We want to supply indoor drone-soccer arenas that rent balls out by the session, so I need a caged spherical soccer quadcopter from you. Beginners will fly it into walls, hoops and each other all day. It has to be in the 200 mm class, so 200 mm across at the widest. Ready to fly it should stay under 280 g, and full thrust should be at least twice the weight or it's no fun to play. It should stand by itself for take-off, hold its height for people who have never flown, and carry a light that shows the team colour from all sides.

The arenas charge 14.8 V lithium polymer packs and use 2.4 GHz radios, so stay with both. I'd like six minutes of gentle flying from a pack. Staff change packs between games without tools and without opening the ball, and nothing loose may get into the blades. Normal knocks are about 3 m/s against a hard wall. After one of those the blades should still turn free and nothing should be bent. When something does break, staff should be able to replace propellers or a piece of the cage with small hand tools.

We're planning 5,000 a year. This is a mid-priced product: an arena buys a dozen at a time and keeps buying spares, so don't spend on looks, but don't make it a toy either. How it's made and who makes it is up to you.

## Design

**What a knock costs**

I start with a flying mass of 233 g, an estimate to be weighed. That is 2.3 N of weight. At 3 m/s the ball carries 0.5 × 0.233 × 3² = 1.05 J, and the cage has to absorb it before anything reaches a blade. Flight loads are small beside that.

The 200 mm limit sets the rest. The cage could hang on a gimbal so that the drone stays level inside, but the rings and pivots would take radial room from the propellers and add joints to break. I fix the frame to the cage and let the ball tilt as a whole.

**Fitting four propellers in the ball**

The ribs are 4.5 mm deep, so their inner face is a sphere of 95.3 mm radius. I put the motors 56 mm from the centre on the diagonals, 79.2 mm from neighbour to neighbour. Propellers of 70 mm then clear each other by 9 mm, and their tips pass a little over 2 mm inside that sphere. The usual next size, 76 mm, needs the motors at least 53.7 mm out just for the tips to touch. That leaves about 1.4 mm to the cage, so 70 mm it is.

Hovering needs an ideal power of T^1.5/√(2ρA) = 2.29^1.5/√(2 × 1.2 × 0.0154) = 18 W. With about 30% overall efficiency that is 60 W, and 64 W with the electronics and light. Six minutes takes 6.4 Wh. A 0.55 Ah pack holds 14.8 × 0.55 = 8.1 Wh, so I use 79% of it.

If the blades are half efficient, each shaft takes about 9 W. At an estimated 22,000 rpm, or 2,300 rad/s, that is 4 mN m. A bought 1404 outrunner of 3,800 rpm/V gives 2.5 mN m per ampere: 12 mN m at 5 A continuously and 28 mN m at 11 A. It drives the propeller directly on its own two ball bearings. The XT30 plug limits the total to 15 A, with 30 A in bursts, so firmware, which this design doesn't include yet, has to hold the four motors together to that. At half the efficiency of hover, I estimate 5.5 N of thrust at the burst limit.

**A cage in two halves**

A vertical split would cut through crown, foot and rim, and the frame would have to slide in sideways. A split at the equator lets the two halves clamp the frame's four arms between lugs, and each mould opens along the pole without slides. At 5,000 a year, injection moulding pays for both tools. The material is polycarbonate, for toughness and because the ring light shows through it. Upright ribs have 1° of draft. The windows are formed where core and cavity shut on each other.

The ribs are 2.4 mm wide and 4.5 mm deep, with the depth along the radius, where knocks bend them. Their modulus is 2.4 × 4.5²/6 = 8.1 mm³. At 60 MPa that gives 490 N mm, so a 50 mm post carries between 39 N with hinged ends and 78 N with fixed ones. I count on 50 N.

Sixteen 1.7 mm screws close the rim and four 2 mm screws go through the arms. Snap hooks would open faster, but they could also open in a knock. Both poles are flat at 92 mm from the equator, and the lower one is the foot.

**Arms that brace the rim**

The frame is one 3 mm plate of 7075-T6 aluminium, routed from sheet, tumbled and anodised. Carbon laminate would save about 14 g. But this plate has countersinks and a shallow channel that would cut through plies, and aluminium bends where laminate splits. The mass limit has room for it.

Each arm ends in a head 15 mm wide, whose sloping shoulders lie in a V seat in the lower half with 0.2 mm of play. A knock on the rim first takes up the arm screw's 0.1 mm of play in its hole; once the screw has given a little more than that again, the seat carries the rest into the arm. Two opposite arms taken as one hinged strip, 7.5 × 3 mm and 187 mm long, buckle at π² × 71,000 × 16.9/187² = 340 N. In flight, one motor at its 11 A peak lifts an estimated 1.8 N; at 36 mm from the arm's root that gives 65 N mm, or 5.8 MPa on 11.25 mm³.

The propellers are moulded in PA6, which fills a thinner blade than polycarbonate does. There are two of each hand, so the torques cancel and yaw can be controlled.

**Boards, pack and loose ends**

The boards stand on the plate on the common 20 × 20 mm pattern, between silicone grommets that keep vibration from the gyro. The lower board is a four-channel speed controller, which has to bear 11 A a motor. The upper one carries processor, gyro and the barometer for height hold. Lock nuts run down only until they touch the grommets. A 470 µF capacitor is tied to the plate's tail.

The pack goes under the plate, since the boards fill the room above. It enters from the nose between two posts with 40 mm clear between them; the pack is 27 mm wide, 31 mm with its fuse. It slides in 4 mm low, so its top passes 7.5 mm under the equator, below the rim's screw bosses, which reach down to 6 mm. Then it is lifted against a rubber pad and strapped.

A long strap end could reach a blade, so the strap is cut to 150 mm and its outer end stops under the pack. It laps there and up one side, 40 mm in all. If the part under the pack peels off, its 24 mm reach no higher than the plate. The balance plug flies under the strap. The power plug is tied to an ear of the rear left arm, and the pack's wires hang in a bow long enough to pull the plug with the pack in place. They leave the pack at its lower edge: from the middle of its side a knock could throw them to about 4 mm under the blades, from here to about 8 mm. The plus lead starts at a 30 A fuse soldered to the cells' tab, and the pack's wrap is shrunk over the fuse and the root of the minus lead. Motor leads run along the arms under cloth tape. The light's wires run under the rear left arm, in a channel past the power plug, to a small connector near the rim, so the lower half comes off with its light.

**Assembly and repair**

Stack screws, nuts and motors go on the plate first, and the strap is threaded before the boards. Then come the speed controller with its soldered leads, capacitor, flight controller, pad, plugs, tape and receiver, and the propellers. The lower half with its light comes up from below and is plugged in. The upper half goes on slightly off centre, because a lug has to pass a blade tip, and is screwed down. The pack is last.

For a propeller, staff take out the 20 cage screws, lift the upper half and undo two M2 screws.

**Check against the brief**

- 200 mm across: met, 200 mm at the rim and 184 mm high.
- Under 280 g: met by estimate at 233 g; even 20 g more would pass.
- Thrust twice the weight: 5.5/2.29 = 2.4 by estimate in bursts, to be tested. At the plug's steady 15 A and the same efficiency it falls to about 5.5 × 0.5^(2/3) = 3.5 N, 1.5 times the weight. Holding twice the weight takes about 15 × (4.58/3.46)^1.5 = 23 A, or 5.7 A a motor; for longer than a burst that needs a stronger plug and stronger motors, unless the buyer agrees that bursts will do; I have still to ask.
- Six minutes: not shown. Hovering alone takes 79% of a new pack, and a lithium pack should keep about 20%, so the guessed 30% efficiency decides it. The power has to be measured in gentle flight; if it is any higher, the pack must grow. Hard play will be shorter.
- 14.8 V packs and 2.4 GHz radios: met; radio range to be tested.
- Stands by itself: met, on a flat foot about 65 mm across.
- Height hold: the sensor is there; the firmware is not part of this design and has to be chosen, then tested.
- Team light: a strip over 351° of the rim. A blue cage would tint it and swallow most of a red team's light, so both halves are moulded in clear polycarbonate; the colours, and the view from above, from below and at the 9° gap, are to be tested.
- Pack change without tools: plug and strap need none; reaching them through the windows is to be tested.
- Nothing loose in the blades: to be tested. Staff have to close the strap under the pack each time; if it opens altogether, its ends can reach a blade and the pack falls. It needs a second catch that then holds both, and the model has none so far. The hold of its 40 mm lap has to be tested, and so do the pack's wires, which stay about 8 mm under the blades by estimate if a knock throws them upward.
- 3 m/s knock: missed on a post. Stopping 1.05 J at 50 N takes 21 mm, and the posts stand less than 5 mm outside the blades' circle. A square hit can bend a post into the blades. Deeper ribs would take up that same gap, and spare cage halves are no cure. The propellers must become smaller and sit further in, to make room for stouter posts in a cage that gives as a whole and springs back; the sizes have to be worked out and tried at 3 m/s, and they cost thrust and flying time, so twice the weight and six minutes must both be shown with them. The model below has none of the changes I ask for here, and it can't be released before posts and propellers are settled. On the rim at an arm, stopping at the 340 N that buckles the arms takes 1.05/340 m = 3.1 mm; whether cage and arms give that much without staying bent has to be worked out. Hits there and elsewhere are to be tested.
- Repair with hand tools: met, but 20 screws are slow, and threads cut in plastic wear with each opening; how many they bear is to be tested, and if it is too few the bosses need metal inserts.
- Mid price: not costed; parts, moulds and labour have to be priced before release.

Two more points stay open. The speed controller relies on the propellers' air and can't run loaded in still air; its temperature has to be measured at 15 A and in bursts, and if it runs too hot it needs a heat sink. The pack has no protection board, since a cut-off in flight would drop the ball; the plug is the only hard disconnect. A short after a knock could set a pack without a fuse on fire, so the plus lead has its 30 A fuse at the cells. It is rated for the bursts, and a short through an estimated 0.05 ohm draws 14.8/0.05 = 300 A; both are to be tested. It can't stop a short in the cells or the balance lead: the balance taps need fuses of their own, still to be drawn, and the pack has to be tried in knocks. Only packs that have all these fuses may be flown; whether the arenas accept that has to be asked.

design.py (build123d, millimetres) builds the pieces and their assembly, and ends with product, the parts list, where each made piece names the folder of its shop programs. Its other words: bodies: what moves as one, the first standing still; joins: how the copies of a body hold; joints: a tree, each at 0 in the pose drawn; flexible: thin and springy; cables: drawn only; order: each copy with the way it comes from, and how far; show: about six seconds of the product at work; in_place: wound, tied or threaded where it sits; yearly: how many are made in a year; spec: the ratings, loads, sizes and flows of such a product; drives: what moves each axis; balances: it walks, flies, swims or balances. Part 1 of 2:

FILE: design.py
"""Caged soccer quadcopter, 200 mm class. The nose points to -x. Heights named _Z count from the equator."""
import math
from functools import cache

from build123d import *


# Cage
BALL_R, BALL_SINK = 99.8, 1.5  # over the ribs; each dome's centre lies BALL_SINK beyond the seam
POLE_Z = 92  # the flat of crown and foot
RIB_W, RIB_DEEP, RIB_EDGE = 2.4, 4.5, 0.7  # a fork or its post bears 50 N
INNER_R, NODE_R = BALL_R - RIB_DEEP, BALL_R - RIB_DEEP / 2
WINDOW_R, WINDOW_TIP_R, TIP_TURN = 1.8, 0.8, 110  # in the windows' corners, and in those that turn by more than TIP_TURN
DRAFT = 1
TWIN_X = 9.7  # the two parallel ribs of each quarter
CROWN_Y, UPPER_BAR_Y, LOWER_BAR_Y = 31.4, 63.3, 83.2  # their junctions, in plan
CROWN_CORNER = 21.4  # x and y of the crown ring on the diagonal
KNEE, FORK = (21.4, 85.4), (45.7, 71.7)  # in plan
FORK_FOOT = 33.6  # degrees from the quarter's middle
CROWN_T, DISH_T, DISH_DEEP, DISH_FLOOR_R, DISH_R = 2.7, 2.2, 5.2, 14.5, 28
CROWN_WINDOWS = [  # outline and corner radius: between the spokes, on the diagonal, in the X brace
    ([(11, -8.3), (20, -9), (26.4, -12.6), (29.8, -8.8), (29.8, 8.8), (26.4, 12.6), (20, 9), (11, 8.3)], 1.8),
    ([(10.8, 10.8), (19.4, 11.4), (25, 14.6), (20.4, 20.4), (14.6, 25), (11.4, 19.4)], 2.4),
    ([(8.3, -6.6), (8.3, 6.6), (2.6, 1), (2.6, -1)], 0.7),
]
CROWN_HOLES, CROWN_HOLE_D = 19, 1.2
DIMPLE_D, DIMPLE_DEEP = 4, 0.4  # in the hub of the X brace
RIM_R, RIM_BORE_R, RIM_EDGE, UPPER_RIM_H, LOWER_RIM_H = 100, INNER_R + 0.15, 0.5, 2.5, 3.5
RIB_FOOT_Z = UPPER_RIM_H - RIM_EDGE - 0.1  # the posts start inside the rim
RIM_SCREW_R, RIM_SCREW_ANGLES = 97.6, (5.4, 25, 65, 84.6)
RIM_CLEAR_D, RIM_PILOT_D = 1.9, 1.4
RIM_BOSS_D, RIM_BOSS_H = 3.8, 6  # over two diameters of full thread, and the tip 0.5 inside
PEG_D, PEG_H, PEG_PLAY = 1.6, 1.5, 0.2
LUG_TIP_R, ARM_SCREW_R = 88.8, 91.3
LUG_T, LUG_ROOT_W, LUG_TIP_W = 2.5, 28, 12
ARM_CLEAR_D, ARM_PILOT_D, ARM_BOSS_D, ARM_BOSS_H = 2.2, 1.7, 4.4, 8.5
KEEPERS = [(0, 26), (25, 9), (65, 9)]  # angle and length, in each quarter
KEEPER_T, KEEPER_H, KEEPER_R = 1.8, 2.8, 94.1  # KEEPER_R: the face behind the ring light
LEDGE_T, LEDGE_W = 1.8, 5  # under the ring light
BULGE_L, BULGE_W, BULGE_T = 18, 2.6, 1.4  # the upper half's roofs over the short keepers
CHEEK_YS, CHEEK_H, CHEEK_PLAY, CHEEK_LEAD = (3.6, 7.2, 10.4), 2.8, 0.2, 0.5  # the V seat of each arm's head: its inner end, nose and outer end

# Frame plate
PLATE_T = 3
DECK_Z = PLATE_T / 2
ARM_W, ARM_END_R, ARM_END_W = 7.5, 93.3, 5  # the end stays 0.8 off the ring light
HEAD_W, HEAD_RS = 15, (85, 88, 90.2)  # the arm's head: where it starts to flare, is full, and turns into its shoulders
MOTOR_R = 56  # half the motor diagonal
MOTOR_PAD_D, MOTOR_HOLES, MOTOR_RELIEF_D = 16, 9, 4.5  # the 9 mm M2 circle of 1404 motors
M2_CLEAR, M2_SINK_D = 2.2, 4.5  # ISO 10642
STACK = 20  # the 20 x 20 M2 pattern of flight stacks
DECK = 30
LOBE_Y, LOBE_R = 31, 8  # the side lobes' point before it is rounded, and their radius
TAIL_X, TAIL_W = 35, 9
PLATE_BLEND = 2
SLOT_L, SLOT_W = 14.5, 2.5  # for the strap
CHANNEL_END_R, CHANNEL_DEEP = 75, 0.8  # under the rear left arm, for the ring light's wires to pass the power plug
EAR_HOLE, EAR_WALL = MOTOR_RELIEF_D, 2.5  # the ear that the power plug is tied to

# Motor: 1404 outrunner
MOTOR_H, BELL_D, BELL_Z0, BELL_SHOULDER, BELL_TOP, BELL_WALL = 13.5, 18.2, 3.2, 10.2, 12.9, 0.3
SEAT_D, SEAT_Z0, VENTS = 8, 10.5, 6
BASE_D, BASE_T, TUBE_D, TUBE_H = 15.7, 2.5, 5.2, 10
SHAFT_D, STUD = 1.5, 4
BEARING_D, BEARING_W = 4, 2  # 681X
BEARING_ZS = (1, TUBE_H - BEARING_W)
STATOR_D, STATOR_H, STATOR_Z0, SLOTS, TOOTH_W = 14, 4, 5, 9, 1.2
COIL_R0, COIL_R1, COIL_T = 3.7, 6.2, 0.6
MAGNETS, MAGNET_T, MAGNET_W, AIR_GAP, FLUX_T = 12, 1, 3.2, 0.15, 0.65
LEAD_OUT_R, LEAD_OUT_Z = 10, 0.9
CLIP_T, CLIP_Z0, GROOVE_D = 0.3, 0.6, 1.1

# Propeller: T-mount, a 1.5 shaft between two M2 screws 5 apart
HUB_D, HUB_H, PROP_SCREWS, HUB_BORE, HUB_HOLE = 9.8, 5.5, 5, 1.55, 2.2
BLADES = 3
BLADE = [  # radius, leading edge, trailing edge, rise between them, greatest thickness
    (3, 3, -3, 2.2, 1.9),
    (6.5, 4.9, -4.5, 3.5, 1.6),
    (11, 6, -5.2, 4.1, 1.3),
    (16, 6.3, -5.3, 4.1, 1.1),
    (22, 6.1, -5.1, 3.8, 1),
    (27, 5.6, -4.8, 3.3, 0.9),
    (31.5, 4.5, -4.3, 2.5, 0.8),
    (34.8, 2.5, -3.5, 1.5, 0.8),
]
CUFF = 2  # the row at which the root's blend meets the blade in a crease
CAMBER, TRAIL_T = 0.03, 0.5  # of the chord; the trailing edge, the least land that fills
ROTORS = {"rear right": (45, 233), "front right": (135, 188), "front left": (225, 337), "rear left": (315, 10)}  # angle of the arm, of a blade
REAR_LEFT = ROTORS["rear left"][0]  # this arm carries the power plug and the ring light's wires

# Board stack
BOARD_T, BOARD_HOLE = 1.2, 3
NUT_H, LOCK_NUT_H = 1.6, 2.8
STACK_SCREW_L = 22  # four threads stand out of the lock nut
GROMMET_D, GROMMET_SHORT, GROMMET_LONG = 4.6, 2, 3.3
ESC_Z = DECK_Z + NUT_H + GROMMET_SHORT
FC_Z = ESC_Z + BOARD_T + 2 * GROMMET_LONG
ESC_TOP, FC_TOP = ESC_Z + BOARD_T, FC_Z + BOARD_T
ESC_X0, ESC_X1, ESC_W, ESC_CORNER = -15, 17.5, 31, 2
PHASE_PITCH, PHASE_Y = 3.6, 14  # the motors' solder pads
POWER_X, POWER_Y = 15.2, 5.4  # the battery's solder pads
PHASE_SOLDER, POWER_SOLDER = (2.2, 1.7), (3.8, 3.2)  # diameter and height of the joints
FC_W, FC_CORNER = 27, 3
FC_MOUTH, ESC_MOUTH = 13, 14  # sockets' mouths from the centre
SH_PITCH, SH_DEEP, SH_H, SH_POCKET, SH_GRIP = 1, 4.25, 2.9, 3.2, 1.8  # JST SH, side entry
PLUG_TIGHT = 0.04  # plugs hold by friction
FC_SOCKETS = {  # ways, the direction it faces, how far left of that it stands
    "uart": (4, 180, -3.9), "i2c": (4, 180, 3.9), "spare": (4, 90, 3.2), "usb": (4, 270, -3.2), "receiver": (4, 0, 3.9), "light": (3, 270, 4.2),
}
CAP_D, CAP_L, CAP_X0 = 10, 16, 21
CAP_LEADS, CAP_LEAD_D, CAP_LEAD_L = 5, 0.6, 1.5  # cut short, and carried on by two slack wires
TIE_X, TIE_W, TIE_T, TIE_HEAD = 28.2, 2.5, 1, (4.7, 3.6, 5)
TIED_LEADS = {-1: 180, 1: 153}  # degrees round the capacitor at which the tie grips the plus and the minus lead

# Battery, strap and leads
PAD_L, PAD_W, PAD_R, PAD_T = 26, 25, 2, 2
BATTERY, BATTERY_EDGE, VOLTS = (63, 27, 19), 2.5, 14.8  # the long 4S 550 mAh pack
BATTERY_TOP = -DECK_Z - PAD_T
BATTERY_BOTTOM = BATTERY_TOP - BATTERY[2]
BALANCE_PLUG, XH_PITCH, BALANCE_LOOP_R = (7.8, 14.8, 4.1), 2.5, 4.5  # JST XH, five ways; it flies under the strap
STRAP_W, STRAP_T = 12, 1.2
STRAP_Y = (BATTERY[1] + SLOT_W) / 2  # of its slots; it bears on their inner walls
STRAP_LAP_Z, STRAP_END_Y = -5, -6  # between these the strap lies double, hooks on loops: down one side of the pack and under it
XT30_W, XT30_H, XT30_PINS, XT30_MALE_L, XT30_FEMALE_L, XT30_NOSE = 10.2, 5.2, 5, 11, 6.5, 5.5
XT30_AT, XT30_ANGLE = (68.3, -6.5), -80  # on the rear left arm: the face where the two meet
PACK_BOW_Z = -26  # the pack's two wires hang in a bow, so that their plug can be pulled with the pack strapped in
FUSE, FUSE_X = (3.6, 3.6, 10), 27  # upright on the pack's side, under its wrap; the plus lead starts at its lower end
SLEEVE_D, SLEEVE_END, PLUG_TIE = 4.2, 18, 16  # the shrink sleeves on its solder cups; their end and their tie, from that face
WRAP_L, WRAP_T, WRAP_ROOM, WRAP_UNDER, WRAP_R = 15, 0.3, 1.5, 0.7, 29.5  # room for wires over and under the arm; the inner end
INLINE, INLINE_R, INLINE_PITCH, INLINE_DEEP = (6.5, 5.6, 3.6), 82.8, 1.25, 2.8  # Molex PicoBlade, three ways, wire to wire; its mouth under the arm
INLINE_GRIP, OUTER_WRAP_L = 1.2, 9
RECEIVER = (11, 8, 3)
LIGHT_T, LIGHT_H, LIGHT_START, LIGHT_ARC = 1.1, 2.7, -31, 351  # 0.3 lower than its channel
PHASE_WIRE, POWER_WIRE, SIGNAL_WIRE = 1.3, 3, 0.6  # 24, 16 and 30 AWG
LINK_LOOP, LINK_R = 3, 2.3  # the board cable's loop: its centre from the lower plug, and its radius

UP = Vector(0, 0, 1)
ON_FLOOR = (Align.CENTER, Align.CENTER, Align.MIN)


def node(x, y):
    """The junction of ribs that lies over this point of the plan, from the dome's centre."""
    return Vector(x, y, math.sqrt(max(NODE_R**2 - x * x - y * y, 0)))


def window_loops():
    """The windows of one quarter, clockwise from outside: each corner with the kind of edge that follows it."""
    left, next_quarter = (lambda v: Vector(-v.X, v.Y, v.Z)), (lambda v: Vector(v.Y, v.X, v.Z))
    crown, upper, lower = (node(TWIN_X, y) for y in (CROWN_Y, UPPER_BAR_Y, LOWER_BAR_Y))
    knee, fork = node(*KNEE), node(*FORK)
    knee_foot = Vector(KNEE[0], math.sqrt(NODE_R**2 - KNEE[0] ** 2), 0)
    fork_foot = Vector(0, NODE_R, 0).rotate(Axis.Z, -FORK_FOOT)
    return [
        [(left(crown), "upright"), (left(upper), "cross"), (upper, "upright"), (crown, "upright")],
        [(left(upper), "upright"), (left(lower), "cross"), (lower, "upright"), (upper, "cross")],
        [(left(lower), "cross"), (left(knee), "upright"), (left(knee_foot), "sill"), (knee_foot, "upright"), (knee, "cross"), (lower, "cross")],
        [(upper, "upright"), (lower, "cross"), (knee, "upright"), (knee_foot, "sill"), (fork_foot, "upright"), (fork, "cross")],
        [(left(upper), "cross"), (left(fork), "upright"), (left(fork_foot), "sill"), (left(knee_foot), "upright"), (left(knee), "cross"), (left(lower), "upright")],
        [(crown, "upright"), (upper, "cross"), (fork, "cross"), (next_quarter(fork), "cross"), (next_quarter(upper), "upright"), (next_quarter(crown), "upright"), (node(CROWN_CORNER, CROWN_CORNER), "upright")],
        [(fork, "upright"), (fork_foot, "sill"), (next_quarter(fork_foot), "upright"), (next_quarter(fork), "cross")],
    ]


def flank(a, b, kind):
    """A rib's side from a to b, as normal and distance: square to the ball on cross ribs, drafted on upright ones."""
    if kind == "sill":
        return UP, BALL_SINK + RIB_FOOT_Z - 0.2  # the windows' feet run out in the rim
    if kind == "cross":
        return b.cross(a).normalized(), RIB_W / 2
    chord = (b - a).normalized()
    side = chord.cross(UP).normalized()
    lift = side.cross(chord)
    lean = math.asin(math.sin(math.radians(DRAFT)) / lift.Z)
    normal = side * math.cos(lean) + lift * math.sin(lean)
    return normal, normal.dot((a + b).normalized() * NODE_R / 2 + (a + b) / 4) + RIB_W / 2


def meet(*planes):
    """The point that three planes share."""
    (a, u), (b, v), (c, w) = planes
    return (b.cross(c) * u + c.cross(a) * v + a.cross(b) * w) / a.dot(b.cross(c))


def corner_radius(p, q):
    """Of the round between two flanks."""
    return WINDOW_TIP_R if p[0].get_angle(q[0]) > TIP_TURN else WINDOW_R


def window(loop):
    """The room between the flanks of the ribs round one window."""
    corners = [corner for corner, _ in loop]
    flanks = [flank(a, b, kind) for (a, kind), b in zip(loop, corners[1:] + corners[:1])]
    look = sum(corners, Vector()).normalized()
    depths = (min(c.dot(look) for c in corners) - 2 * RIB_DEEP, BALL_R + 2)
    inner, outer = ([meet(p, q, (look, depth)) for p, q in zip(flanks[-1:] + flanks, flanks)] for depth in depths)
    outlines = [inner, outer, *([inner[k - 1], inner[k], outer[k], outer[k - 1]] for k in range(len(loop)))]
    with BuildPart() as room:
        add(Solid(Shell([Face(Wire.make_polygon(outline)) for outline in outlines])))
        for k, (p, q) in enumerate(zip(flanks[-1:] + flanks, flanks)):
            fillet(room.edges().sort_by_distance((inner[k] + outer[k]) / 2)[0], corner_radius(p, q))
    return room.part


def hollow_profile(grow=0.0):
    """Half section of the room inside a cage half: a dome, flat under the crown ring, with the sunk centre."""
    ceiling, floor = POLE_Z - CROWN_T + grow, POLE_Z - DISH_DEEP - DISH_T + grow
    with BuildSketch() as room:
        with Locations((0, -BALL_SINK)):
            Circle(INNER_R + grow)
        Polygon((0, -10), (RIM_R, -10), (RIM_R, ceiling), (DISH_R - 1, ceiling), (DISH_FLOOR_R + 1, floor), (0, floor), align=None, mode=Mode.INTERSECT)
    return room.sketch


@cache
def lattice():
    """Ribs and crown, the same in both halves; the pole points up."""
    windows, hollow = [window(loop) for loop in window_loops()], hollow_profile()
    with BuildPart() as dome:
        with BuildSketch(Plane.XZ):
            with Locations((0, -BALL_SINK)):
                Circle(BALL_R)
            Rectangle(RIM_R, RIM_R, align=Align.MIN, mode=Mode.INTERSECT)
            add(hollow, mode=Mode.SUBTRACT)
        revolve(axis=Axis.Z)
        with Locations((0, 0, -BALL_SINK)), PolarLocations(0, 4):
            add(windows, mode=Mode.SUBTRACT)
        skin = dome.faces().filter_by(GeomType.SPHERE).sort_by(lambda f: f.radius)[-1]
        fillet([e for e in skin.edges() if e.length > 0.01 and e.center().Z > 1 and abs(e.position_at(0.3).Y) > 0.001], RIB_EDGE)  # all but the sphere's seam
        with BuildSketch(Plane.XZ):  # the flat pole with its dish
            floor = POLE_Z - DISH_DEEP
            Polygon((0, floor - DIMPLE_DEEP), (DIMPLE_D / 2, floor), (DISH_FLOOR_R, floor), (DISH_R, POLE_Z), (RIM_R, POLE_Z), (RIM_R, RIM_R), (0, RIM_R), align=None)
            Rectangle(RIM_R, RIB_FOOT_Z, align=Align.MIN)  # the rim takes this band's place
        revolve(axis=Axis.Z, mode=Mode.SUBTRACT)
        with BuildSketch(Plane.XY.offset(POLE_Z + 0.5).reverse()):
            for outline, radius in CROWN_WINDOWS:
                with PolarLocations(0, 4):
                    add(rounded(outline, radius))
        extrude(amount=DISH_DEEP + DISH_T + 1, taper=DRAFT, mode=Mode.SUBTRACT)
        with Locations((0, 0, POLE_Z)), GridLocations(CROWN_HOLES, CROWN_HOLES, 2, 2):
            Hole(CROWN_HOLE_D / 2)
    return dome.part


def rounded(outline, radius):
    """A polygon with all its corners rounded."""
    with BuildSketch() as shape:
        Polygon(*outline, align=None)
        fillet(shape.vertices(), radius)
    return shape.sketch


def rim_profile(height):
    """Section of the ring at the seam."""
    lean = height * math.tan(math.radians(2 * DRAFT))
    with BuildSketch() as ring:
        Polygon((RIM_BORE_R, 0), (RIM_R, 0), (RIM_R - lean, height), (RIM_BORE_R - lean, height), align=None)
        chamfer(ring.vertices().group_by(Axis.Y)[-1].sort_by(Axis.X)[-1], RIM_EDGE)
    return ring.sketch


def lug_outline():
    """The lug that holds an arm's end, on +x."""
    root = on_circle(INNER_R + 0.8, LUG_ROOT_W / 2)
    with BuildSketch() as lug:
        Polygon((LUG_TIP_R, -LUG_TIP_W / 2), (root.X, -root.Y), (root.X + 1.5, -root.Y), (INNER_R + 3.2, 0), (root.X + 1.5, root.Y), root, (LUG_TIP_R, LUG_TIP_W / 2), align=None)
        fillet(lug.vertices().group_by(Axis.X)[0], 5)
    return lug.sketch


def on_circle(radius, y):
    return Vector(math.sqrt(radius**2 - y * y), y)


def cheeks():
    """The V seat for an arm's head, on +x, hanging from z = 0. A knock on the rim goes through it into the arm's shoulders; its back keeps the ring light."""
    end, shoulder = Vector(ARM_END_R, ARM_END_W / 2), Vector(HEAD_RS[2], HEAD_W / 2)
    along = (shoulder - end).normalized()
    inner, nose = (end + along * ((y - end.Y) / along.Y) + along.cross(UP) * CHEEK_PLAY for y in CHEEK_YS[:2])
    back_inner, back_outer = (on_circle(KEEPER_R, y) for y in (inner.Y, CHEEK_YS[2]))
    with BuildPart() as pair:
        with BuildSketch():
            Polygon(inner, back_inner, back_outer, back_outer - Vector(1, 0), nose, align=None)
        extrude(amount=-CHEEK_H, taper=DRAFT)
        chamfer(pair.edges().group_by(Axis.Z)[0].sort_by_distance((inner + nose) / 2)[0], CHEEK_LEAD)
        mirror(about=Plane.XZ)
    return pair.part


def keeper_outlines(radius, width):
    """Arcs along the rim where the ring light is kept."""
    with BuildSketch() as arcs:
        for angle, length in KEEPERS:
            span = math.degrees(length / KEEPER_R)
            path = Edge.make_circle(radius, start_angle=angle - span / 2, end_angle=angle + span / 2)
            with PolarLocations(0, 4):
                SlotArc(path, width)
    return arcs.sketch


def rim_screw_places():
    return [Vector(RIM_SCREW_R, 0).rotate(Axis.Z, 90 * quarter + angle) for quarter in range(4) for angle in RIM_SCREW_ANGLES]


@cache
def make_upper_cage_half():
    ribs, rim, lug = lattice(), rim_profile(UPPER_RIM_H), lug_outline()
    with BuildPart() as half:
        with BuildSketch(Plane.XZ):
            add(rim)
        revolve(axis=Axis.Z)
        with BuildSketch(Plane.XY.offset(DECK_Z)), PolarLocations(0, 4, 45):
            add(lug)
        extrude(amount=LUG_T, taper=2 * DRAFT)
        with BuildSketch(Plane.XY.offset(DECK_Z)):
            for angle, _ in KEEPERS[1:]:
                with PolarLocations(INNER_R, 4, angle):
                    Ellipse(BULGE_W, BULGE_L / 2)
            Circle(RIM_BORE_R + 0.3, mode=Mode.INTERSECT)
        extrude(amount=BULGE_T)
        with Locations((0, 0, DECK_Z + LUG_T)):
            with Locations(*rim_screw_places()):
                Hole(RIM_CLEAR_D / 2)
            with PolarLocations(ARM_SCREW_R, 4, 45):
                Hole(ARM_CLEAR_D / 2)
        with PolarLocations(RIM_SCREW_R, 4, 45):  # for the pegs
            Cylinder((PEG_D + PEG_PLAY) / 2, PEG_H + PEG_PLAY, align=ON_FLOOR, mode=Mode.SUBTRACT)
        add(ribs)
    return half.part


@cache
def make_lower_cage_half():
    """Built pole up, as it is moulded; it is turned over in the ball."""
    ribs, rim, lug = lattice(), rim_profile(LOWER_RIM_H), lug_outline()
    ledges, keepers = keeper_outlines(KEEPER_R + 0.3, LEDGE_W), keeper_outlines(KEEPER_R - KEEPER_T / 2, KEEPER_T)
    v_seat = cheeks()
    seat = Plane.XY.offset(DECK_Z)  # arms and ring light lie on this
    with BuildPart() as half:
        with BuildSketch(Plane.XZ):
            add(rim)
        revolve(axis=Axis.Z)
        with BuildSketch(seat), PolarLocations(0, 4, 45):
            add(lug)
        extrude(amount=LUG_T, taper=2 * DRAFT)
        with BuildSketch(seat):
            add(ledges)
        extrude(amount=LEDGE_T, taper=2 * DRAFT)
        with BuildSketch(seat.reverse()):  # keepers behind the ring light
            add(keepers)
        extrude(amount=KEEPER_H, taper=DRAFT)
        with Locations(seat), PolarLocations(0, 4, 45):
            add(v_seat)
        with BuildSketch(seat):
            with Locations(*rim_screw_places()):
                Circle(RIM_BOSS_D / 2)
        extrude(amount=RIM_BOSS_H - DECK_Z, taper=2 * DRAFT)
        with BuildSketch(seat), PolarLocations(ARM_SCREW_R, 4, 45):
            Circle(ARM_BOSS_D / 2)
        extrude(amount=ARM_BOSS_H - DECK_Z, taper=2 * DRAFT)
        with Locations((0, 0, ARM_BOSS_H)):
            with Locations(*rim_screw_places()):
                Hole(RIM_PILOT_D / 2)
            with PolarLocations(ARM_SCREW_R, 4, 45):
                Hole(ARM_PILOT_D / 2)
        with BuildSketch(Plane.XY.reverse()), PolarLocations(RIM_SCREW_R, 4, 45):  # pegs
            Circle(PEG_D / 2)
        extrude(amount=PEG_H, taper=5)
        add(ribs)
    return half.part


def ear_place():
    """The hole of the plate's ear; one of its walls lies over the power plug's axis."""
    return Rot(0, 0, REAR_LEFT) * Pos(XT30_AT) * Rot(0, 0, XT30_ANGLE) * Pos(-PLUG_TIE, -(EAR_HOLE + EAR_WALL) / 2)


def make_frame_plate():
    half_arm = [(0, ARM_W / 2), (HEAD_RS[0], ARM_W / 2), (HEAD_RS[1], HEAD_W / 2), (HEAD_RS[2], HEAD_W / 2), (ARM_END_R, ARM_END_W / 2)]
    rear_left, ear = Rot(0, 0, REAR_LEFT), ear_place()
    with BuildPart() as plate:
        with BuildSketch() as outline:
            Polygon((0, -LOBE_Y), (DECK / 2, -DECK / 2 + 1), (DECK / 2, DECK / 2 - 1), (0, LOBE_Y), (-DECK / 2, DECK / 2 - 1), (-DECK / 2, -DECK / 2 + 1), align=None)
            fillet([v for v in outline.vertices() if abs(v.X) < 1], LOBE_R)
            with PolarLocations(0, 4, 45):
                Polygon(*[(x, -y) for x, y in half_arm], *half_arm[::-1], align=None)
            Rectangle(TAIL_X, TAIL_W, align=(Align.MIN, Align.CENTER))  # carries the capacitor
            with PolarLocations(MOTOR_R, 4, 45):
                Circle(MOTOR_PAD_D / 2)
            with Locations(ear * Pos(-EAR_HOLE / 2 - EAR_WALL, 0)):
                Rectangle(3 * EAR_HOLE, EAR_HOLE + 2 * EAR_WALL, align=(Align.MIN, Align.CENTER))
            fillet([v for v in outline.vertices() if abs(v.X) > LOBE_R], PLATE_BLEND)
            with GridLocations(0, 2 * STRAP_Y, 1, 2):
                SlotOverall(SLOT_L, SLOT_W, mode=Mode.SUBTRACT)
        extrude(amount=PLATE_T)
        with BuildSketch(), Locations(rear_left):
            SlotCenterPoint(((MOTOR_R + CHANNEL_END_R) / 2, 0), (CHANNEL_END_R, 0), SLOT_W)
        extrude(amount=CHANNEL_DEEP, mode=Mode.SUBTRACT)
        with Locations(Plane.XY.reverse()), GridLocations(STACK, STACK, 2, 2):  # the heads lie flush over the battery
            CounterSinkHole(M2_CLEAR / 2, M2_SINK_D / 2, counter_sink_angle=90)
        with PolarLocations(ARM_SCREW_R, 4, 45):
            Hole(M2_CLEAR / 2)
        with PolarLocations(MOTOR_R, 4, 45):
            Hole(MOTOR_RELIEF_D / 2)
            with PolarLocations(MOTOR_HOLES / 2, 4, 45):
                Hole(M2_CLEAR / 2)
        with Locations(ear):
            Hole(EAR_HOLE / 2)
    return plate.part


def camber_line(row, hand, u):
    """The point of a blade's section at u, from -1 at the trailing edge to 1 at the leading edge."""
    radius, lead, trail, rise, _ = row
    chord = lead - trail
    return Vector(radius, hand * (trail + chord * (u + 1) / 2), HUB_H / 2 + rise * u / 2 + CAMBER * chord * (1 - u * u))


def blade_section(row, hand):
    """An aerofoil: a round nose, thickest at a third of the chord, running out to a thin trailing edge."""
    turns = [math.pi * k / 10 for k in range(11)]
    swell = [math.sin(t / 2) * (1 + math.cos(t)) for t in turns]
    halves = [(row[4] - TRAIL_T / 3) / 2 * h / max(swell) + TRAIL_T * (1 - math.cos(t)) / 4 for t, h in zip(turns, swell)]
    back, face = ([camber_line(row, hand, math.cos(t)) + UP * side * h for t, h in zip(turns, halves)] for side in (1, -1))
    return Face(Wire([Edge.make_spline(back, parameters=turns), Edge.make_line(back[-1], face[-1]), Edge.make_spline(face, parameters=turns)]))


def propeller(hand):
    """hand 1 lifts when it turns anticlockwise from above, -1 when clockwise."""
    with BuildPart() as blade:
        for rows in (BLADE[:CUFF + 1], BLADE[CUFF:]):
            loft([blade_section(row, hand) for row in rows])
    with BuildPart() as prop:
        with BuildSketch():
            Circle(HUB_D / 2)
        extrude(amount=HUB_H, taper=DRAFT)
        fillet(prop.edges().sort_by(Axis.Z)[-1], 0.3)
        with PolarLocations(0, BLADES):
            add(blade.part)
        Hole(HUB_BORE / 2)
        with GridLocations(0, PROP_SCREWS, 1, 2):
            Hole(HUB_HOLE / 2)
    return prop.part


def make_propeller_ccw():
    return propeller(1)


def make_propeller_cw():
    return propeller(-1)


def make_speed_controller_board():
    with BuildPart() as board:
        with BuildSketch(), Locations(((ESC_X0 + ESC_X1) / 2, 0)):
            RectangleRounded(ESC_X1 - ESC_X0, ESC_W, ESC_CORNER)
        extrude(amount=BOARD_T)
        with GridLocations(STACK, STACK, 2, 2):
            Hole(BOARD_HOLE / 2)
    return board.part


def make_flight_controller_board():
    with BuildPart() as board:
        with BuildSketch():
            RectangleRounded(FC_W, FC_W, FC_CORNER)
        extrude(amount=BOARD_T)
        with GridLocations(STACK, STACK, 2, 2):
            Hole(BOARD_HOLE / 2)
    return board.part


def make_battery_pad():
    with BuildPart() as pad:
        with BuildSketch():  # between the strap's slots, over the stack screws' heads
            RectangleRounded(PAD_L, PAD_W, PAD_R)
        extrude(amount=PAD_T)
    return pad.part


# The parts of the bought motor, all about the middle of its mounting face; its leads leave toward -x.

def make_motor_base():
    with BuildPart() as base:
        with BuildSketch():
            Circle(BASE_D / 2)
            with PolarLocations(BASE_D / 2, 4):
                Circle(2.5, mode=Mode.SUBTRACT)
        extrude(amount=BASE_T)
        Cylinder(TUBE_D / 2, TUBE_H, align=ON_FLOOR)
        with PolarLocations(MOTOR_HOLES / 2, 4, 45):
            Hole(1)  # M2
        Hole(BEARING_D / 2 - 0.4)
        with Locations((0, 0, BEARING_ZS[0] + BEARING_W - TUBE_H), (0, 0, BEARING_ZS[1])):
            Cylinder(BEARING_D / 2, TUBE_H, align=ON_FLOOR, mode=Mode.SUBTRACT)
    return base.part


def make_motor_bearing():
    with BuildPart() as bearing:
        Cylinder(BEARING_D / 2, BEARING_W, align=ON_FLOOR)
        with BuildSketch(Plane.XY, Plane.XY.offset(BEARING_W)):  # the shields lie a little low
            Circle(BEARING_D / 2 - 0.3)
            Circle(SHAFT_D / 2 + 0.3, mode=Mode.SUBTRACT)
        extrude(amount=0.15, both=True, mode=Mode.SUBTRACT)
        Hole(SHAFT_D / 2)
    return bearing.part


def make_motor_stator():
    with BuildPart() as stator:
        with BuildSketch(Plane.XY.offset(STATOR_Z0)):
            Circle(STATOR_D / 2)
            Circle(STATOR_D / 2 - 0.6, mode=Mode.SUBTRACT)
            with PolarLocations(STATOR_D / 2, SLOTS, 180 / SLOTS):
                Rectangle(2, 0.9, mode=Mode.SUBTRACT)
            with PolarLocations(0, SLOTS):
                Rectangle(STATOR_D / 2 - 0.3, TOOTH_W, align=(Align.MIN, Align.CENTER))
            Circle(COIL_R0 - 0.3)
            Circle(TUBE_D / 2, mode=Mode.SUBTRACT)
        extrude(amount=STATOR_H)
    return stator.part


def make_motor_windings():
    with BuildPart() as coil:
        with BuildSketch(Plane.YZ.offset(COIL_R0)), Locations((0, STATOR_Z0 + STATOR_H / 2)):
            RectangleRounded(TOOTH_W + 2 * COIL_T, STATOR_H + 2 * COIL_T + 0.6, 0.9)
            Rectangle(TOOTH_W, STATOR_H, mode=Mode.SUBTRACT)
        extrude(amount=COIL_R1 - COIL_R0)
    with BuildPart() as windings:
        with PolarLocations(0, SLOTS):
            add(coil.part)
        with BuildSketch(Plane.XY.offset(STATOR_Z0 - COIL_T - 0.7)):  # the links from coil to coil
            Circle(COIL_R1 - 0.2)
            Circle(COIL_R1 - 1, mode=Mode.SUBTRACT)
        extrude(amount=0.6)
        with BuildSketch(Plane.XZ):  # the three ends in their sleeve
            x, low, high = -COIL_R1, LEAD_OUT_Z - 0.7, LEAD_OUT_Z + 0.7
            Polygon((-LEAD_OUT_R, low), (x + 0.1, low), (x + 0.1, BASE_T + 0.2), (x + 0.9, BASE_T + 0.2), (x + 0.9, STATOR_Z0 - 1), (x - 0.6, STATOR_Z0 - 1), (x - 0.6, high), (-LEAD_OUT_R, high), align=None)
        extrude(amount=1.5, both=True)
        with Locations((-LEAD_OUT_R + 1.2, 0, LEAD_OUT_Z)):
            Box(2.4, 3.3 * PHASE_WIRE, 1.4)
    return windings.part


def make_motor_bell():
    vent = rounded([(SEAT_D / 2 - 0.4, 0), (7.9, -3.2), (7.9, 3.2)], 0.7)
    with BuildPart() as bell:
        with BuildSketch(Plane.XZ) as section:
            outer, inner = BELL_D / 2, BELL_D / 2 - BELL_WALL
            Polygon((SHAFT_D / 2, SEAT_Z0), (SEAT_D / 2, SEAT_Z0), (SEAT_D / 2, BELL_TOP - 1.1), (inner - 0.8, BELL_SHOULDER - 0.3), (inner, BELL_SHOULDER - 1), (inner, BELL_Z0),
                    (outer, BELL_Z0), (outer, BELL_SHOULDER + 0.3), (SEAT_D / 2, BELL_TOP), (SEAT_D / 2, MOTOR_H), (SHAFT_D / 2, MOTOR_H), align=None)
            fillet(section.vertices().group_by(Axis.X)[-1].sort_by(Axis.Y)[-1], 2)
            with Locations((SHAFT_D / 2, TUBE_H)):  # bears on the upper bearing's inner ring
                Rectangle(0.3, SEAT_Z0 - TUBE_H, align=Align.MIN)
        revolve(axis=Axis.Z)
        with BuildSketch(Plane.XY.offset(MOTOR_H)), PolarLocations(0, VENTS):
            add(vent)
        extrude(amount=BELL_SHOULDER - MOTOR_H - 1, mode=Mode.SUBTRACT)
        with GridLocations(0, PROP_SCREWS, 1, 2):
            Hole(1)  # M2
    return bell.part


def make_motor_magnets():
    bore = STATOR_D / 2 + AIR_GAP
    with BuildPart() as ring:
        with BuildSketch(Plane.XY.offset(STATOR_Z0 - 0.3)):
            with PolarLocations(bore + MAGNET_T / 2, MAGNETS):
                Rectangle(MAGNET_T + 0.2, MAGNET_W)
            Circle(bore, mode=Mode.SUBTRACT)
        extrude(amount=STATOR_H + 0.4)
        with BuildSketch(Plane.XY.offset(BELL_Z0 + 0.3)):  # the steel flux ring
            Circle(bore + MAGNET_T + FLUX_T)
            Circle(bore + MAGNET_T, mode=Mode.SUBTRACT)
        extrude(amount=BELL_SHOULDER - BELL_Z0 - 1.3)
    return ring.part


def make_motor_shaft():
    with BuildPart() as shaft:
        Cylinder(SHAFT_D / 2, MOTOR_H + STUD, align=ON_FLOOR)
        chamfer(shaft.edges().filter_by(GeomType.CIRCLE), 0.15)
        with BuildSketch(Plane.XY.offset(CLIP_Z0)):
            Circle(SHAFT_D)
            Circle(GROOVE_D / 2, mode=Mode.SUBTRACT)
        extrude(amount=CLIP_T, mode=Mode.SUBTRACT)
    return shaft.part


def make_motor_clip():
    with BuildPart() as clip:
        with BuildSketch(Plane.XY.offset(CLIP_Z0)):
            Circle(1.4)
            Circle(GROOVE_D / 2, mode=Mode.SUBTRACT)
            Rectangle(2, 0.9, align=(Align.MIN, Align.CENTER), mode=Mode.SUBTRACT)
        extrude(amount=CLIP_T)
    return clip.part


def make_cap_screw(length):
    """ISO 4762 M2."""
    with BuildPart() as screw:
        Cylinder(1.9, 2, align=ON_FLOOR)
        with BuildSketch():
            Circle(1)
        extrude(amount=-length)
        rims = screw.edges().filter_by(GeomType.CIRCLE).sort_by(Axis.Z)
        chamfer([rims[0], rims[-1]], 0.2)
        with BuildSketch(Plane.XY.offset(2)):
            RegularPolygon(0.75, 6, major_radius=False)
        extrude(amount=-1.1, mode=Mode.SUBTRACT)
    return screw.part


def make_countersunk_screw(length):
    """ISO 10642 M2."""
    with BuildPart() as screw:
        with BuildSketch(Plane.XZ):
            Polygon((0, -length), (0.8, -length), (1, 0.2 - length), (1, 1 - M2_SINK_D / 2), (M2_SINK_D / 2, 0), (0, 0), align=None)
        revolve(axis=Axis.Z)
        with BuildSketch():
            RegularPolygon(0.65, 6, major_radius=False)
        extrude(amount=-0.8, mode=Mode.SUBTRACT)
    return screw.part


def make_tapping_screw(d, length):
    """Pan head with a cross recess, for plastics."""
    head_r, head_h = 0.95 * d, 0.83 * d
    with BuildPart() as screw:
        with BuildSketch(Plane.XZ) as section:
            Polygon((0, -length), (0.1 * d, -length), (d / 2, 0.8 * d - length), (d / 2, 0), (head_r, 0), (head_r, head_h), (0, head_h), align=None)
            fillet(section.vertices().group_by(Axis.Y)[-1].sort_by(Axis.X)[-1], 0.35 * d)
        revolve(axis=Axis.Z)
        with BuildSketch(Plane.XY.offset(head_h)):
            Rectangle(d, 0.22 * d)
            Rectangle(0.22 * d, d)
        extrude(amount=-0.5 * d, mode=Mode.SUBTRACT)
    return screw.part


def make_nut(collar=0.0):
    """ISO 4032 M2; with a collar for the nylon ring, DIN 985."""
    with BuildPart() as nut:
        Cylinder(2.31, NUT_H, align=ON_FLOOR)
        chamfer(nut.edges().filter_by(GeomType.CIRCLE), 0.25)
        with BuildSketch():
            RegularPolygon(2, 6, major_radius=False)
        extrude(amount=NUT_H, mode=Mode.INTERSECT)
        if collar:
            with Locations((0, 0, NUT_H)):
                Cone(1.9, 1.6, collar, align=ON_FLOOR)
        Hole(1)
    return nut.part


def make_grommet():
    """The board lies on z = 0, the long end points up."""
    with BuildPart() as grommet:
        with Locations((0, 0, -GROMMET_SHORT)):
            Cylinder(GROMMET_D / 2, GROMMET_SHORT + BOARD_T + GROMMET_LONG, align=ON_FLOOR)
        fillet(grommet.edges().filter_by(GeomType.CIRCLE), 0.5)
        with BuildSketch():
            Circle(GROMMET_D)
            Circle(BOARD_HOLE / 2, mode=Mode.SUBTRACT)
        extrude(amount=BOARD_T, mode=Mode.SUBTRACT)
        Hole(1)
    return grommet.part


def make_socket(ways):
    """JST SH side entry; its mouth is at x = 0 and faces +x."""
    with BuildPart() as socket:
        Box(SH_DEEP, ways * SH_PITCH + 2, SH_H, align=(Align.MAX, Align.CENTER, Align.MIN))
        with Locations((0, 0, 0.5)):
            Box(SH_POCKET, ways * SH_PITCH + 0.6, 2, align=(Align.MAX, Align.CENTER, Align.MIN), mode=Mode.SUBTRACT)
            Box(SH_POCKET, ways * SH_PITCH + 1.2, 0.7, align=(Align.MAX, Align.CENTER, Align.MIN), mode=Mode.SUBTRACT)  # keyways
        with Locations((-SH_DEEP, 0)), GridLocations(0, SH_PITCH, 1, ways):  # solder tails
            Box(0.7, 0.25, 0.3, align=(Align.MAX, Align.CENTER, Align.MIN))
    return socket.part


def make_plug(ways):
    """JST SHR housing, as it sits in its socket."""
    with BuildPart() as plug:
        with Locations((0, 0, 0.5)):
            Box(SH_POCKET, ways * SH_PITCH + 0.6, 2 + PLUG_TIGHT, align=(Align.MAX, Align.CENTER, Align.MIN))
            Box(SH_POCKET, ways * SH_PITCH + 1.1, 0.6, align=(Align.MAX, Align.CENTER, Align.MIN))  # keys
        with Locations((0, 0, SH_H / 2)):
            Box(SH_GRIP, ways * SH_PITCH + 1.8, SH_H - 0.3, align=(Align.MIN, Align.CENTER, Align.CENTER))
    return plug.part


def make_solder_joint(d, height):
    """The dome of solder round a wire's end on its pad."""
    with BuildPart() as joint:
        with BuildSketch(Plane.XZ) as section:
            Rectangle(d / 2, height, align=Align.MIN)
            fillet(section.vertices().group_by(Axis.Y)[-1].sort_by(Axis.X)[-1], 0.4 * d)
        revolve(axis=Axis.Z)
    return joint.part


def make_capacitor():
    """Along +x from its sealed end."""
    with BuildPart() as capacitor:
        with BuildSketch() as section:
            Rectangle(CAP_L, CAP_D / 2, align=Align.MIN)
            fillet(section.vertices().group_by(Axis.Y)[-1], 0.8)
            with Locations((2.2, CAP_D / 2 + 0.5)):  # the crimp
                Circle(0.9, mode=Mode.SUBTRACT)
            with Locations((CAP_L, 0)):  # the sleeve's end
                Rectangle(0.4, CAP_D - 3, align=(Align.CENTER, Align.CENTER), mode=Mode.SUBTRACT)
        revolve(axis=Axis.X)
        with BuildSketch(Plane.YZ), GridLocations(CAP_LEADS, 0, 2, 1):
            Circle(CAP_LEAD_D / 2)
        extrude(amount=-CAP_LEAD_L)
    return capacitor.part


def tied_lead(side):
    """Where a battery lead lies against the capacitor, in y and z from its axis."""
    return Vector((CAP_D + POWER_WIRE) / 2, 0).rotate(Axis.Z, TIED_LEADS[side])


def make_cable_tie():
    """Round the capacitor, both battery leads and the plate's tail, about the capacitor's axis. It keeps a pull off the solder joints."""
    under = -CAP_D / 2 - PLATE_T
    leave = TIED_LEADS[1] - math.degrees(math.acos((CAP_D - POWER_WIRE) / (CAP_D + POWER_WIRE)))
    spans = ((Vector(), CAP_D / 2, leave), (tied_lead(1), POWER_WIRE / 2, leave), (tied_lead(-1), POWER_WIRE / 2, 200))  # where it leaves each round
    with BuildPart() as tie:
        for grow, mode in ((TIE_T, Mode.ADD), (0, Mode.SUBTRACT)):
            with BuildSketch(Plane.YZ):
                Circle(CAP_D / 2 + grow)
                SlotCenterPoint((tied_lead(-1) + tied_lead(1)) / 2, tied_lead(1), POWER_WIRE + 2 * grow)
                Polygon(*(at + Vector(radius + grow, 0).rotate(Axis.Z, angle) for at, radius, angle in spans),
                        (-TAIL_W / 2 - grow, under - grow), (TAIL_W / 2 + grow, under - grow), (CAP_D / 2 + grow, 0), align=None)
            extrude(amount=TIE_W / 2, both=True, mode=mode)
        with Locations((0, CAP_D / 2 + 2, -CAP_D / 2 - 1)):
            Box(*TIE_HEAD)
    return tie.part


def make_plug_tie():
    """Round both sleeves of the power plug and a wall of the plate's ear, about the plate's underside."""
    inner = (EAR_HOLE + EAR_WALL) / 2 - math.sqrt(EAR_HOLE**2 - TIE_W**2) / 2  # the tie's edges bear on the round hole
    flank = Vector(1, 0).rotate(Axis.Z, 32)
    with BuildPart() as tie:
        for grow, mode in ((TIE_T, Mode.ADD), (0, Mode.SUBTRACT)):
            leave = Vector(XT30_PINS / 2, -SLEEVE_D / 2) + flank * (SLEEVE_D / 2 + grow)
            with BuildSketch(Plane.YZ):
                with Locations((0, -SLEEVE_D / 2)):
                    SlotCenterToCenter(XT30_PINS, SLEEVE_D + 2 * grow)
                Polygon(leave, (EAR_WALL / 2 + 0.6 * grow, PLATE_T + grow), (-inner - 0.6 * grow, PLATE_T + grow), (-leave.X, leave.Y), align=None)
            extrude(amount=TIE_W / 2, both=True, mode=mode)
        with Locations((0, 0, -SLEEVE_D - 2)), Locations(Rot(90, 0, 0)):
            Box(*TIE_HEAD)
    return tie.part


def make_battery():
    with BuildPart() as battery:
        Box(*BATTERY, align=(Align.CENTER, Align.CENTER, Align.MAX))
        fillet(battery.edges(), BATTERY_EDGE)
    return battery.part


def make_pack_fuse():
    """Its back lies on the pack's side, its lower end on z = 0."""
    with BuildPart() as fuse:
        Box(*FUSE, align=(Align.CENTER, Align.MAX, Align.MIN))
        fillet(fuse.edges().filter_by(Axis.Z).group_by(Axis.Y)[0], 0.8)
    return fuse.part


def make_balance_plug():
    """JST XHP-5, lying flat under z = 0; its wires leave toward +x."""
    length, width, height = BALANCE_PLUG
    with BuildPart() as plug:
        Box(length, width, height, align=(Align.CENTER, Align.CENTER, Align.MAX))
        with Locations((-length / 2, 0, -height / 2)), GridLocations(0, XH_PITCH, 1, 5):  # for the charger's pins
            Box(length, 1, 1, mode=Mode.SUBTRACT)
    return plug.part


def make_strap():
    """Over the plate, through its slots and round the battery and its balance plug; the outer end stops under the pack, so that it can't reach a blade."""
    with BuildPart() as strap:
        for top, grow, mode in ((STRAP_LAP_Z, 2 * STRAP_T, Mode.ADD), (DECK_Z + STRAP_T, STRAP_T, Mode.ADD), (DECK_Z, 0, Mode.SUBTRACT)):
            side = [(BATTERY[1] / 2 + grow, top), (BATTERY[1] / 2 + grow, BATTERY_BOTTOM + 0.8 - grow / 2), (BALANCE_PLUG[1] / 2 + 0.3 + grow / 3, BATTERY_BOTTOM - BALANCE_PLUG[2] - grow)]
            with BuildSketch(Plane.YZ) as loop:
                Polygon(*side[::-1], *((-y, z) for y, z in side), align=None)
                if grow:
                    fillet(loop.vertices().group_by(Axis.Y)[-1], STRAP_T * 0.8)
                fillet(loop.vertices().group_by(Axis.Y)[1], BATTERY_EDGE + grow)
                fillet(loop.vertices().group_by(Axis.Y)[0], 0.3 + grow)
                if top == STRAP_LAP_Z:  # the outer layer is cut off here
                    with Locations((STRAP_END_Y, BATTERY_BOTTOM)):
                        Rectangle(BATTERY[1], 3 * BATTERY[2], align=(Align.MAX, Align.CENTER), mode=Mode.SUBTRACT)
            extrude(amount=STRAP_W / 2, both=True, mode=mode)
    return strap.part


def make_xt30_male():
    """Its mouth is at x = 0 and faces +x."""
    with BuildPart() as plug:
        with BuildSketch(Plane.YZ):
            RectangleRounded(XT30_W, XT30_H, 1.2)
        extrude(amount=-XT30_MALE_L)
        with BuildSketch(Plane.YZ):
            RectangleRounded(XT30_W - 1.4, XT30_H - 1.4, 1)
        extrude(amount=-XT30_NOSE, mode=Mode.SUBTRACT)
        with Locations((-XT30_MALE_L / 2, 0, 0)), GridLocations(0, XT30_W, 1, 2):  # a groove along each narrow side
            Box(XT30_MALE_L, 0.6, 1.6, mode=Mode.SUBTRACT)
        with BuildSketch(Plane.YZ.offset(-XT30_MALE_L)), Locations((0, (XT30_H - SLEEVE_D) / 2)), GridLocations(XT30_PINS, 0, 2, 1):
            Circle(SLEEVE_D / 2)
        extrude(amount=XT30_MALE_L - SLEEVE_END)
    return plug.part


def make_xt30_female():
    """Angled: its leads leave downward."""
    with BuildPart() as plug:
        with BuildSketch(Plane.YZ):
            RectangleRounded(XT30_W, XT30_H, 1.2)
        extrude(amount=XT30_FEMALE_L)
        with BuildSketch(Plane.YZ):
            RectangleRounded(XT30_W - 1.4 + PLUG_TIGHT, XT30_H - 1.4 + PLUG_TIGHT, 1)
        extrude(amount=-XT30_NOSE)
        with Locations((XT30_FEMALE_L / 2, 0, 0)), GridLocations(1.5, XT30_W, 3, 2):  # finger grips
            Box(0.7, 0.6, XT30_H, mode=Mode.SUBTRACT)
    return plug.part


def wrap(length, over, under, under_w):
    """Tape round an arm and what lies over and under it, along +x."""
    with BuildPart() as tape:
        for grow, mode in ((WRAP_T, Mode.ADD), (0, Mode.SUBTRACT)):
            y, low, high = ARM_W / 2 + grow, -DECK_Z - under - grow, DECK_Z + over + grow
            side = [((under_w + grow) / 2, low), (y, -DECK_Z - grow), *([(y, high - 0.6), (y - 1.2, high)] if over else [(y, high)])]
            with BuildSketch(Plane.YZ):
                Polygon(*side, *((-u, v) for u, v in side[::-1]), align=None)
            extrude(amount=length, mode=mode)
    return tape.part


def make_arm_wrap():
    return wrap(WRAP_L, WRAP_ROOM, WRAP_UNDER, SLOT_W)


def make_outer_wrap():
    return wrap(OUTER_WRAP_L, 0, INLINE[2], INLINE[1])


def make_inline_socket():
    """Its mouth is at x = 0 and faces +x."""
    with BuildPart() as socket:
        Box(*INLINE, align=(Align.MAX, Align.CENTER, Align.CENTER))
        Box(INLINE_DEEP, INLINE[1] - 1, INLINE[2] - 1, align=(Align.MAX, Align.CENTER, Align.CENTER), mode=Mode.SUBTRACT)
    return socket.part


def make_inline_plug():
    """As it sits in its socket."""
    with BuildPart() as plug:
        Box(INLINE_DEEP, INLINE[1] - 1, INLINE[2] - 1 + PLUG_TIGHT, align=(Align.MAX, Align.CENTER, Align.CENTER))
        Box(INLINE_GRIP, INLINE[1] - 0.2, INLINE[2] - 0.6, align=(Align.MIN, Align.CENTER, Align.CENTER))
    return plug.part


def make_receiver():
    with BuildPart() as receiver:
        Box(*RECEIVER, align=ON_FLOOR)
        fillet(receiver.edges().filter_by(Axis.X).group_by(Axis.Z)[-1], 1.2)
        with Locations((RECEIVER[0] / 2 - 2, 0, RECEIVER[2])):  # ceramic aerial
            Box(3, 3, 2.5, align=ON_FLOOR)
    return receiver.part


def make_ring_light():
    with BuildPart() as light:
        with BuildSketch(Plane.XZ), Locations((KEEPER_R, 0)):
            Rectangle(LIGHT_T, LIGHT_H, align=(Align.MIN, Align.CENTER))
        revolve(axis=Axis.Z, revolution_arc=LIGHT_ARC)
    return light.part

# Places
EQUATOR = Pos(0, 0, POLE_Z)
ARMS = [EQUATOR * Rot(0, 0, arm) for arm, _ in ROTORS.values()]
MOTORS = [arm * Pos(MOTOR_R, 0, DECK_Z) for arm in ARMS]
BELLS = [motor * Rot(0, 0, blade - arm) for motor, (arm, blade) in zip(MOTORS, ROTORS.values())]
POSTS = [EQUATOR * corner for corner in GridLocations(STACK, STACK, 2, 2)]
OVER = Rot(180, 0, 0)
SOCKETS = {name: EQUATOR * Rot(0, 0, facing) * Pos(FC_MOUTH, aside, FC_TOP) for name, (_, facing, aside) in FC_SOCKETS.items()}
LINK_SOCKETS = [EQUATOR * Rot(0, 0, 180) * Pos(ESC_MOUTH, 0, ESC_TOP), EQUATOR * Rot(0, 0, 180) * Pos(FC_MOUTH, 0, FC_Z) * OVER]
CAPACITOR = EQUATOR * Pos(CAP_X0, 0, DECK_Z + CAP_D / 2)
XT30 = ARMS[3] * Pos(*XT30_AT, -DECK_Z - XT30_H / 2) * Rot(0, 0, XT30_ANGLE)
INLINE_AT = ARMS[3] * Pos(INLINE_R, 0, -DECK_Z - INLINE[2] / 2)
BALANCE_AT = EQUATOR * Pos(0, 0, BATTERY_BOTTOM)
FUSE_AT = EQUATOR * Pos(FUSE_X, -BATTERY[1] / 2, BATTERY_BOTTOM + BATTERY_EDGE)
RECEIVER_AT = ARMS[0] * Pos(WRAP_R + WRAP_L / 2, 0, DECK_Z + WRAP_ROOM + WRAP_T)
LIGHT = EQUATOR * Rot(0, 0, LIGHT_START) * Pos(0, 0, LIGHT_H / 2 - DECK_Z)

if __name__ == "__main__":
    base, bearing, stator, windings = make_motor_base(), make_motor_bearing(), make_motor_stator(), make_motor_windings()
    bell, magnets, shaft, clip = make_motor_bell(), make_motor_magnets(), make_motor_shaft(), make_motor_clip()
    ccw, cw = make_propeller_ccw(), make_propeller_cw()
    motor_screw, prop_screw, stack_screw = make_cap_screw(5), make_cap_screw(8), make_countersunk_screw(STACK_SCREW_L)
    rim_screw, arm_screw = make_tapping_screw(1.7, 8), make_tapping_screw(2, 12)
    nut, lock_nut, grommet, arm_wrap = make_nut(), make_nut(LOCK_NUT_H - NUT_H), make_grommet(), make_arm_wrap()
    socket_4, socket_8, plug_8 = make_socket(4), make_socket(8), make_plug(8)
    phase_joint, power_joint = make_solder_joint(*PHASE_SOLDER), make_solder_joint(*POWER_SOLDER)
    assembly = Compound(children=[
        EQUATOR * Pos(0, 0, -DECK_Z) * make_frame_plate(),  # Frame plate-1
        EQUATOR * make_upper_cage_half(),  # Upper cage half-1
        EQUATOR * OVER * make_lower_cage_half(),  # Lower cage half-1
        *[EQUATOR * Pos(at + UP * UPPER_RIM_H) * rim_screw for at in rim_screw_places()],  # Rim screw
        *[arm * Pos(ARM_SCREW_R, 0, DECK_Z + LUG_T) * arm_screw for arm in ARMS],  # Arm screw
        LIGHT * make_ring_light(),  # Ring light-1
        *[motor * base for motor in MOTORS],  # Motor base
        *[motor * Pos(0, 0, z) * bearing for motor in MOTORS for z in BEARING_ZS],  # Motor bearing
        *[motor * stator for motor in MOTORS],  # Motor stator
        *[motor * windings for motor in MOTORS],  # Motor windings
        *[place * bell for place in BELLS],  # Motor bell
        *[place * magnets for place in BELLS],  # Motor magnet ring
        *[place * shaft for place in BELLS],  # Motor shaft
        *[place * clip for place in BELLS],  # Motor clip
        *[motor * hole * Pos(0, 0, -PLATE_T) * OVER * motor_screw for motor in MOTORS for hole in PolarLocations(MOTOR_HOLES / 2, 4, 45)],  # Motor screw
        *[place * Pos(0, 0, MOTOR_H) * ccw for place in BELLS[0::2]],  # Propeller CCW
        *[place * Pos(0, 0, MOTOR_H) * cw for place in BELLS[1::2]],  # Propeller CW
        *[place * Pos(0, y, MOTOR_H + HUB_H) * prop_screw for place in BELLS for y in (-PROP_SCREWS / 2, PROP_SCREWS / 2)],  # Propeller screw
        *[post * Pos(0, 0, -DECK_Z) * OVER * stack_screw for post in POSTS],  # Stack screw
        *[post * Pos(0, 0, DECK_Z) * nut for post in POSTS],  # Stack nut
        *[post * place * grommet for place in (Pos(0, 0, ESC_Z), Pos(0, 0, FC_TOP) * OVER) for post in POSTS],  # Grommet
        *[post * Pos(0, 0, FC_TOP + GROMMET_SHORT) * lock_nut for post in POSTS],  # Stack lock nut
        EQUATOR * Pos(0, 0, ESC_Z) * make_speed_controller_board(),  # Speed controller board-1
        EQUATOR * Pos(0, 0, FC_Z) * make_flight_controller_board(),  # Flight controller board-1
        *[place * socket_4 for name, place in SOCKETS.items() if name != "light"],  # Socket 4-way
        SOCKETS["light"] * make_socket(3),  # Socket 3-way-1
        *[place * socket_8 for place in LINK_SOCKETS],  # Socket 8-way
        *[place * plug_8 for place in LINK_SOCKETS],  # Board cable plug
        SOCKETS["receiver"] * make_plug(4),  # Receiver plug-1
        SOCKETS["light"] * make_plug(3),  # Light plug-1
        *[EQUATOR * Pos(0, 0, ESC_TOP) * pad * phase_joint for pad in GridLocations(PHASE_PITCH, 2 * PHASE_Y, 6, 2)],  # Motor lead solder
        *[EQUATOR * Pos(POWER_X, y, ESC_TOP) * power_joint for y in (-POWER_Y, POWER_Y)],  # Battery lead solder
        CAPACITOR * make_capacitor(),  # Capacitor-1
        CAPACITOR * Pos(TIE_X - CAP_X0, 0, 0) * make_cable_tie(),  # Cable tie-1
        *[arm * Pos(WRAP_R, 0, 0) * arm_wrap for arm in ARMS],  # Arm wrap
        ARMS[3] * Pos(INLINE_R - OUTER_WRAP_L, 0, 0) * make_outer_wrap(),  # Outer wrap-1
        INLINE_AT * make_inline_socket(),  # Ring light socket-1
        INLINE_AT * make_inline_plug(),  # Ring light plug-1
        RECEIVER_AT * make_receiver(),  # Receiver-1
        EQUATOR * Pos(0, 0, BATTERY_TOP) * make_battery_pad(),  # Battery pad-1
        EQUATOR * Pos(0, 0, BATTERY_TOP) * make_battery(),  # Battery-1
        FUSE_AT * make_pack_fuse(),  # Pack fuse-1
        BALANCE_AT * make_balance_plug(),  # Balance plug-1
        EQUATOR * make_strap(),  # Battery strap-1
        XT30 * make_xt30_male(),  # Power plug-1
        XT30 * Pos(-PLUG_TIE, 0, XT30_H / 2) * make_plug_tie(),  # Plug tie-1
        XT30 * make_xt30_female(),  # Battery plug-1
    ])


def stop(place, at, way):
    """A point of a cable and its direction there, given in a piece's own frame."""
    start = (place * Pos(at)).position
    return ["frame", list(start), list(((place * Pos(Vector(at) + Vector(way))).position - start).normalized())]


def pin(ways, k):
    """Where wire k leaves its plug."""
    return (SH_GRIP, (k - (ways - 1) / 2) * SH_PITCH, SH_H / 2)


def phase_wire(arm, k):
    """From solder pad k of three, along the arm under its tape, into the motor."""
    angle = math.radians(list(ROTORS.values())[arm][0])
    sx, sy = math.copysign(1, math.cos(angle)), math.copysign(1, math.sin(angle))
    aside, x = sx * sy * (1 - k) * (PHASE_WIRE + 0.05), (k + 0.5) * PHASE_PITCH
    lying = DECK_Z + PHASE_WIRE / 2 + 0.05
    return {"d": PHASE_WIRE, "finish": "black silicone", "through": [
        stop(EQUATOR, (sx * x, sy * PHASE_Y, ESC_TOP + PHASE_WIRE / 2), (sx * (0.9 + 0.4 * k), sy, 0)),
        stop(EQUATOR, (sx * (x + 4), sy * (PHASE_Y + 3.3 - 0.5 * k), ESC_TOP + 0.3), (sx * 1.7, sy, -0.5 - 0.1 * k)),
        stop(ARMS[arm], (WRAP_R, aside, lying), (1, 0, 0)),
        stop(ARMS[arm], (WRAP_R + WRAP_L - 1, aside, lying), (1, 0, 0)),
        stop(MOTORS[arm], (-LEAD_OUT_R, aside, LEAD_OUT_Z), (1, 0, 0))]}


def link_wire(k):
    """One of the eight between the boards."""
    low, high = (stop(place, pin(8, n), way) for place, n, way in zip(LINK_SOCKETS, (k, 7 - k), ((1, 0, 0), (-1, 0, 0))))
    x, y, z = low[1][0] - LINK_LOOP, low[1][1], (low[1][2] + high[1][2]) / 2
    turn = [["frame", [x - LINK_R * math.sin(a), y, z - LINK_R * math.cos(a)], [-math.cos(a), 0, math.sin(a)]] for a in map(math.radians, (30, 90, 150))]
    return {"d": SIGNAL_WIRE, "finish": ("red", "black", *["white"] * 4, "black", "yellow")[k] + " silicone", "through": [low, *turn, high]}


def receiver_wire(k):
    aside = (k - 1.5) * SH_PITCH
    return {"d": SIGNAL_WIRE, "finish": ("red", "black", "yellow", "white")[k] + " silicone", "through": [
        stop(SOCKETS["receiver"], pin(4, k), (1, 0, 0)),
        stop(EQUATOR, (20.5 - aside, 10 + aside / 3, 11), (-0.1, 1, -0.8)),
        stop(RECEIVER_AT, (-RECEIVER[0] / 2, aside, RECEIVER[2] / 2), (1, 0, 0))]}


def light_wires(k):
    """To the socket: under the arm, between the motor's screws and through the channel, so that the arm lies between them and the bell. And from the plug to the strip."""
    arm, step, pitch = ARMS[3], (k - 1) * (SIGNAL_WIRE + 0.05), (1 - k) * INLINE_PITCH
    under, sunk = -DECK_Z - WRAP_UNDER / 2, -DECK_Z + CHANNEL_DEEP / 2
    lead = [
        stop(SOCKETS["light"], pin(3, k), (1, 0, 0)),
        stop(EQUATOR, (8.5 + step / 4, -18.6 + step, 12.8), (1, -0.1, -0.6)),
        stop(arm, (23.5 - step, 1.5 + step / 2, 8), (0.45, 1, -0.7)),
        stop(arm, (24 - step, 5.7, 0.6), (0.1, -0.1, -1)),
        stop(arm, (26 - step, 2.2 - step / 2, under - 0.6), (0.8, -1, 0)),
        stop(arm, (WRAP_R + 0.5, -step, under), (1, 0, 0)),
        stop(arm, (MOTOR_R - MOTOR_RELIEF_D / 2, -step, under), (1, 0, 0)),
        stop(arm, (MOTOR_R + MOTOR_RELIEF_D / 2, -step, sunk), (1, 0, 0)),
        stop(arm, (CHANNEL_END_R - 3.2, -step, sunk), (1, 0, 0)),
        stop(INLINE_AT, (-INLINE[0], pitch, 0), (1, 0, 0))]
    tail = [
        stop(INLINE_AT, (INLINE_GRIP, pitch, 0), (1, 0, 0)),
        stop(INLINE_AT, (4.6 + step, 4, -0.3), (0, 1, 0)),
        stop(arm, (88.8 + step / 2, 13, -0.5 - step), (0.45, 1, 0.3)),
        stop(LIGHT, (KEEPER_R + LIGHT_T / 2, 0, (1 - k) * LIGHT_H / 3), (0, 1, 0))]
    return [{"d": SIGNAL_WIRE, "finish": ("red", "yellow", "black")[k] + " silicone", "through": way} for way in (lead, tail)]
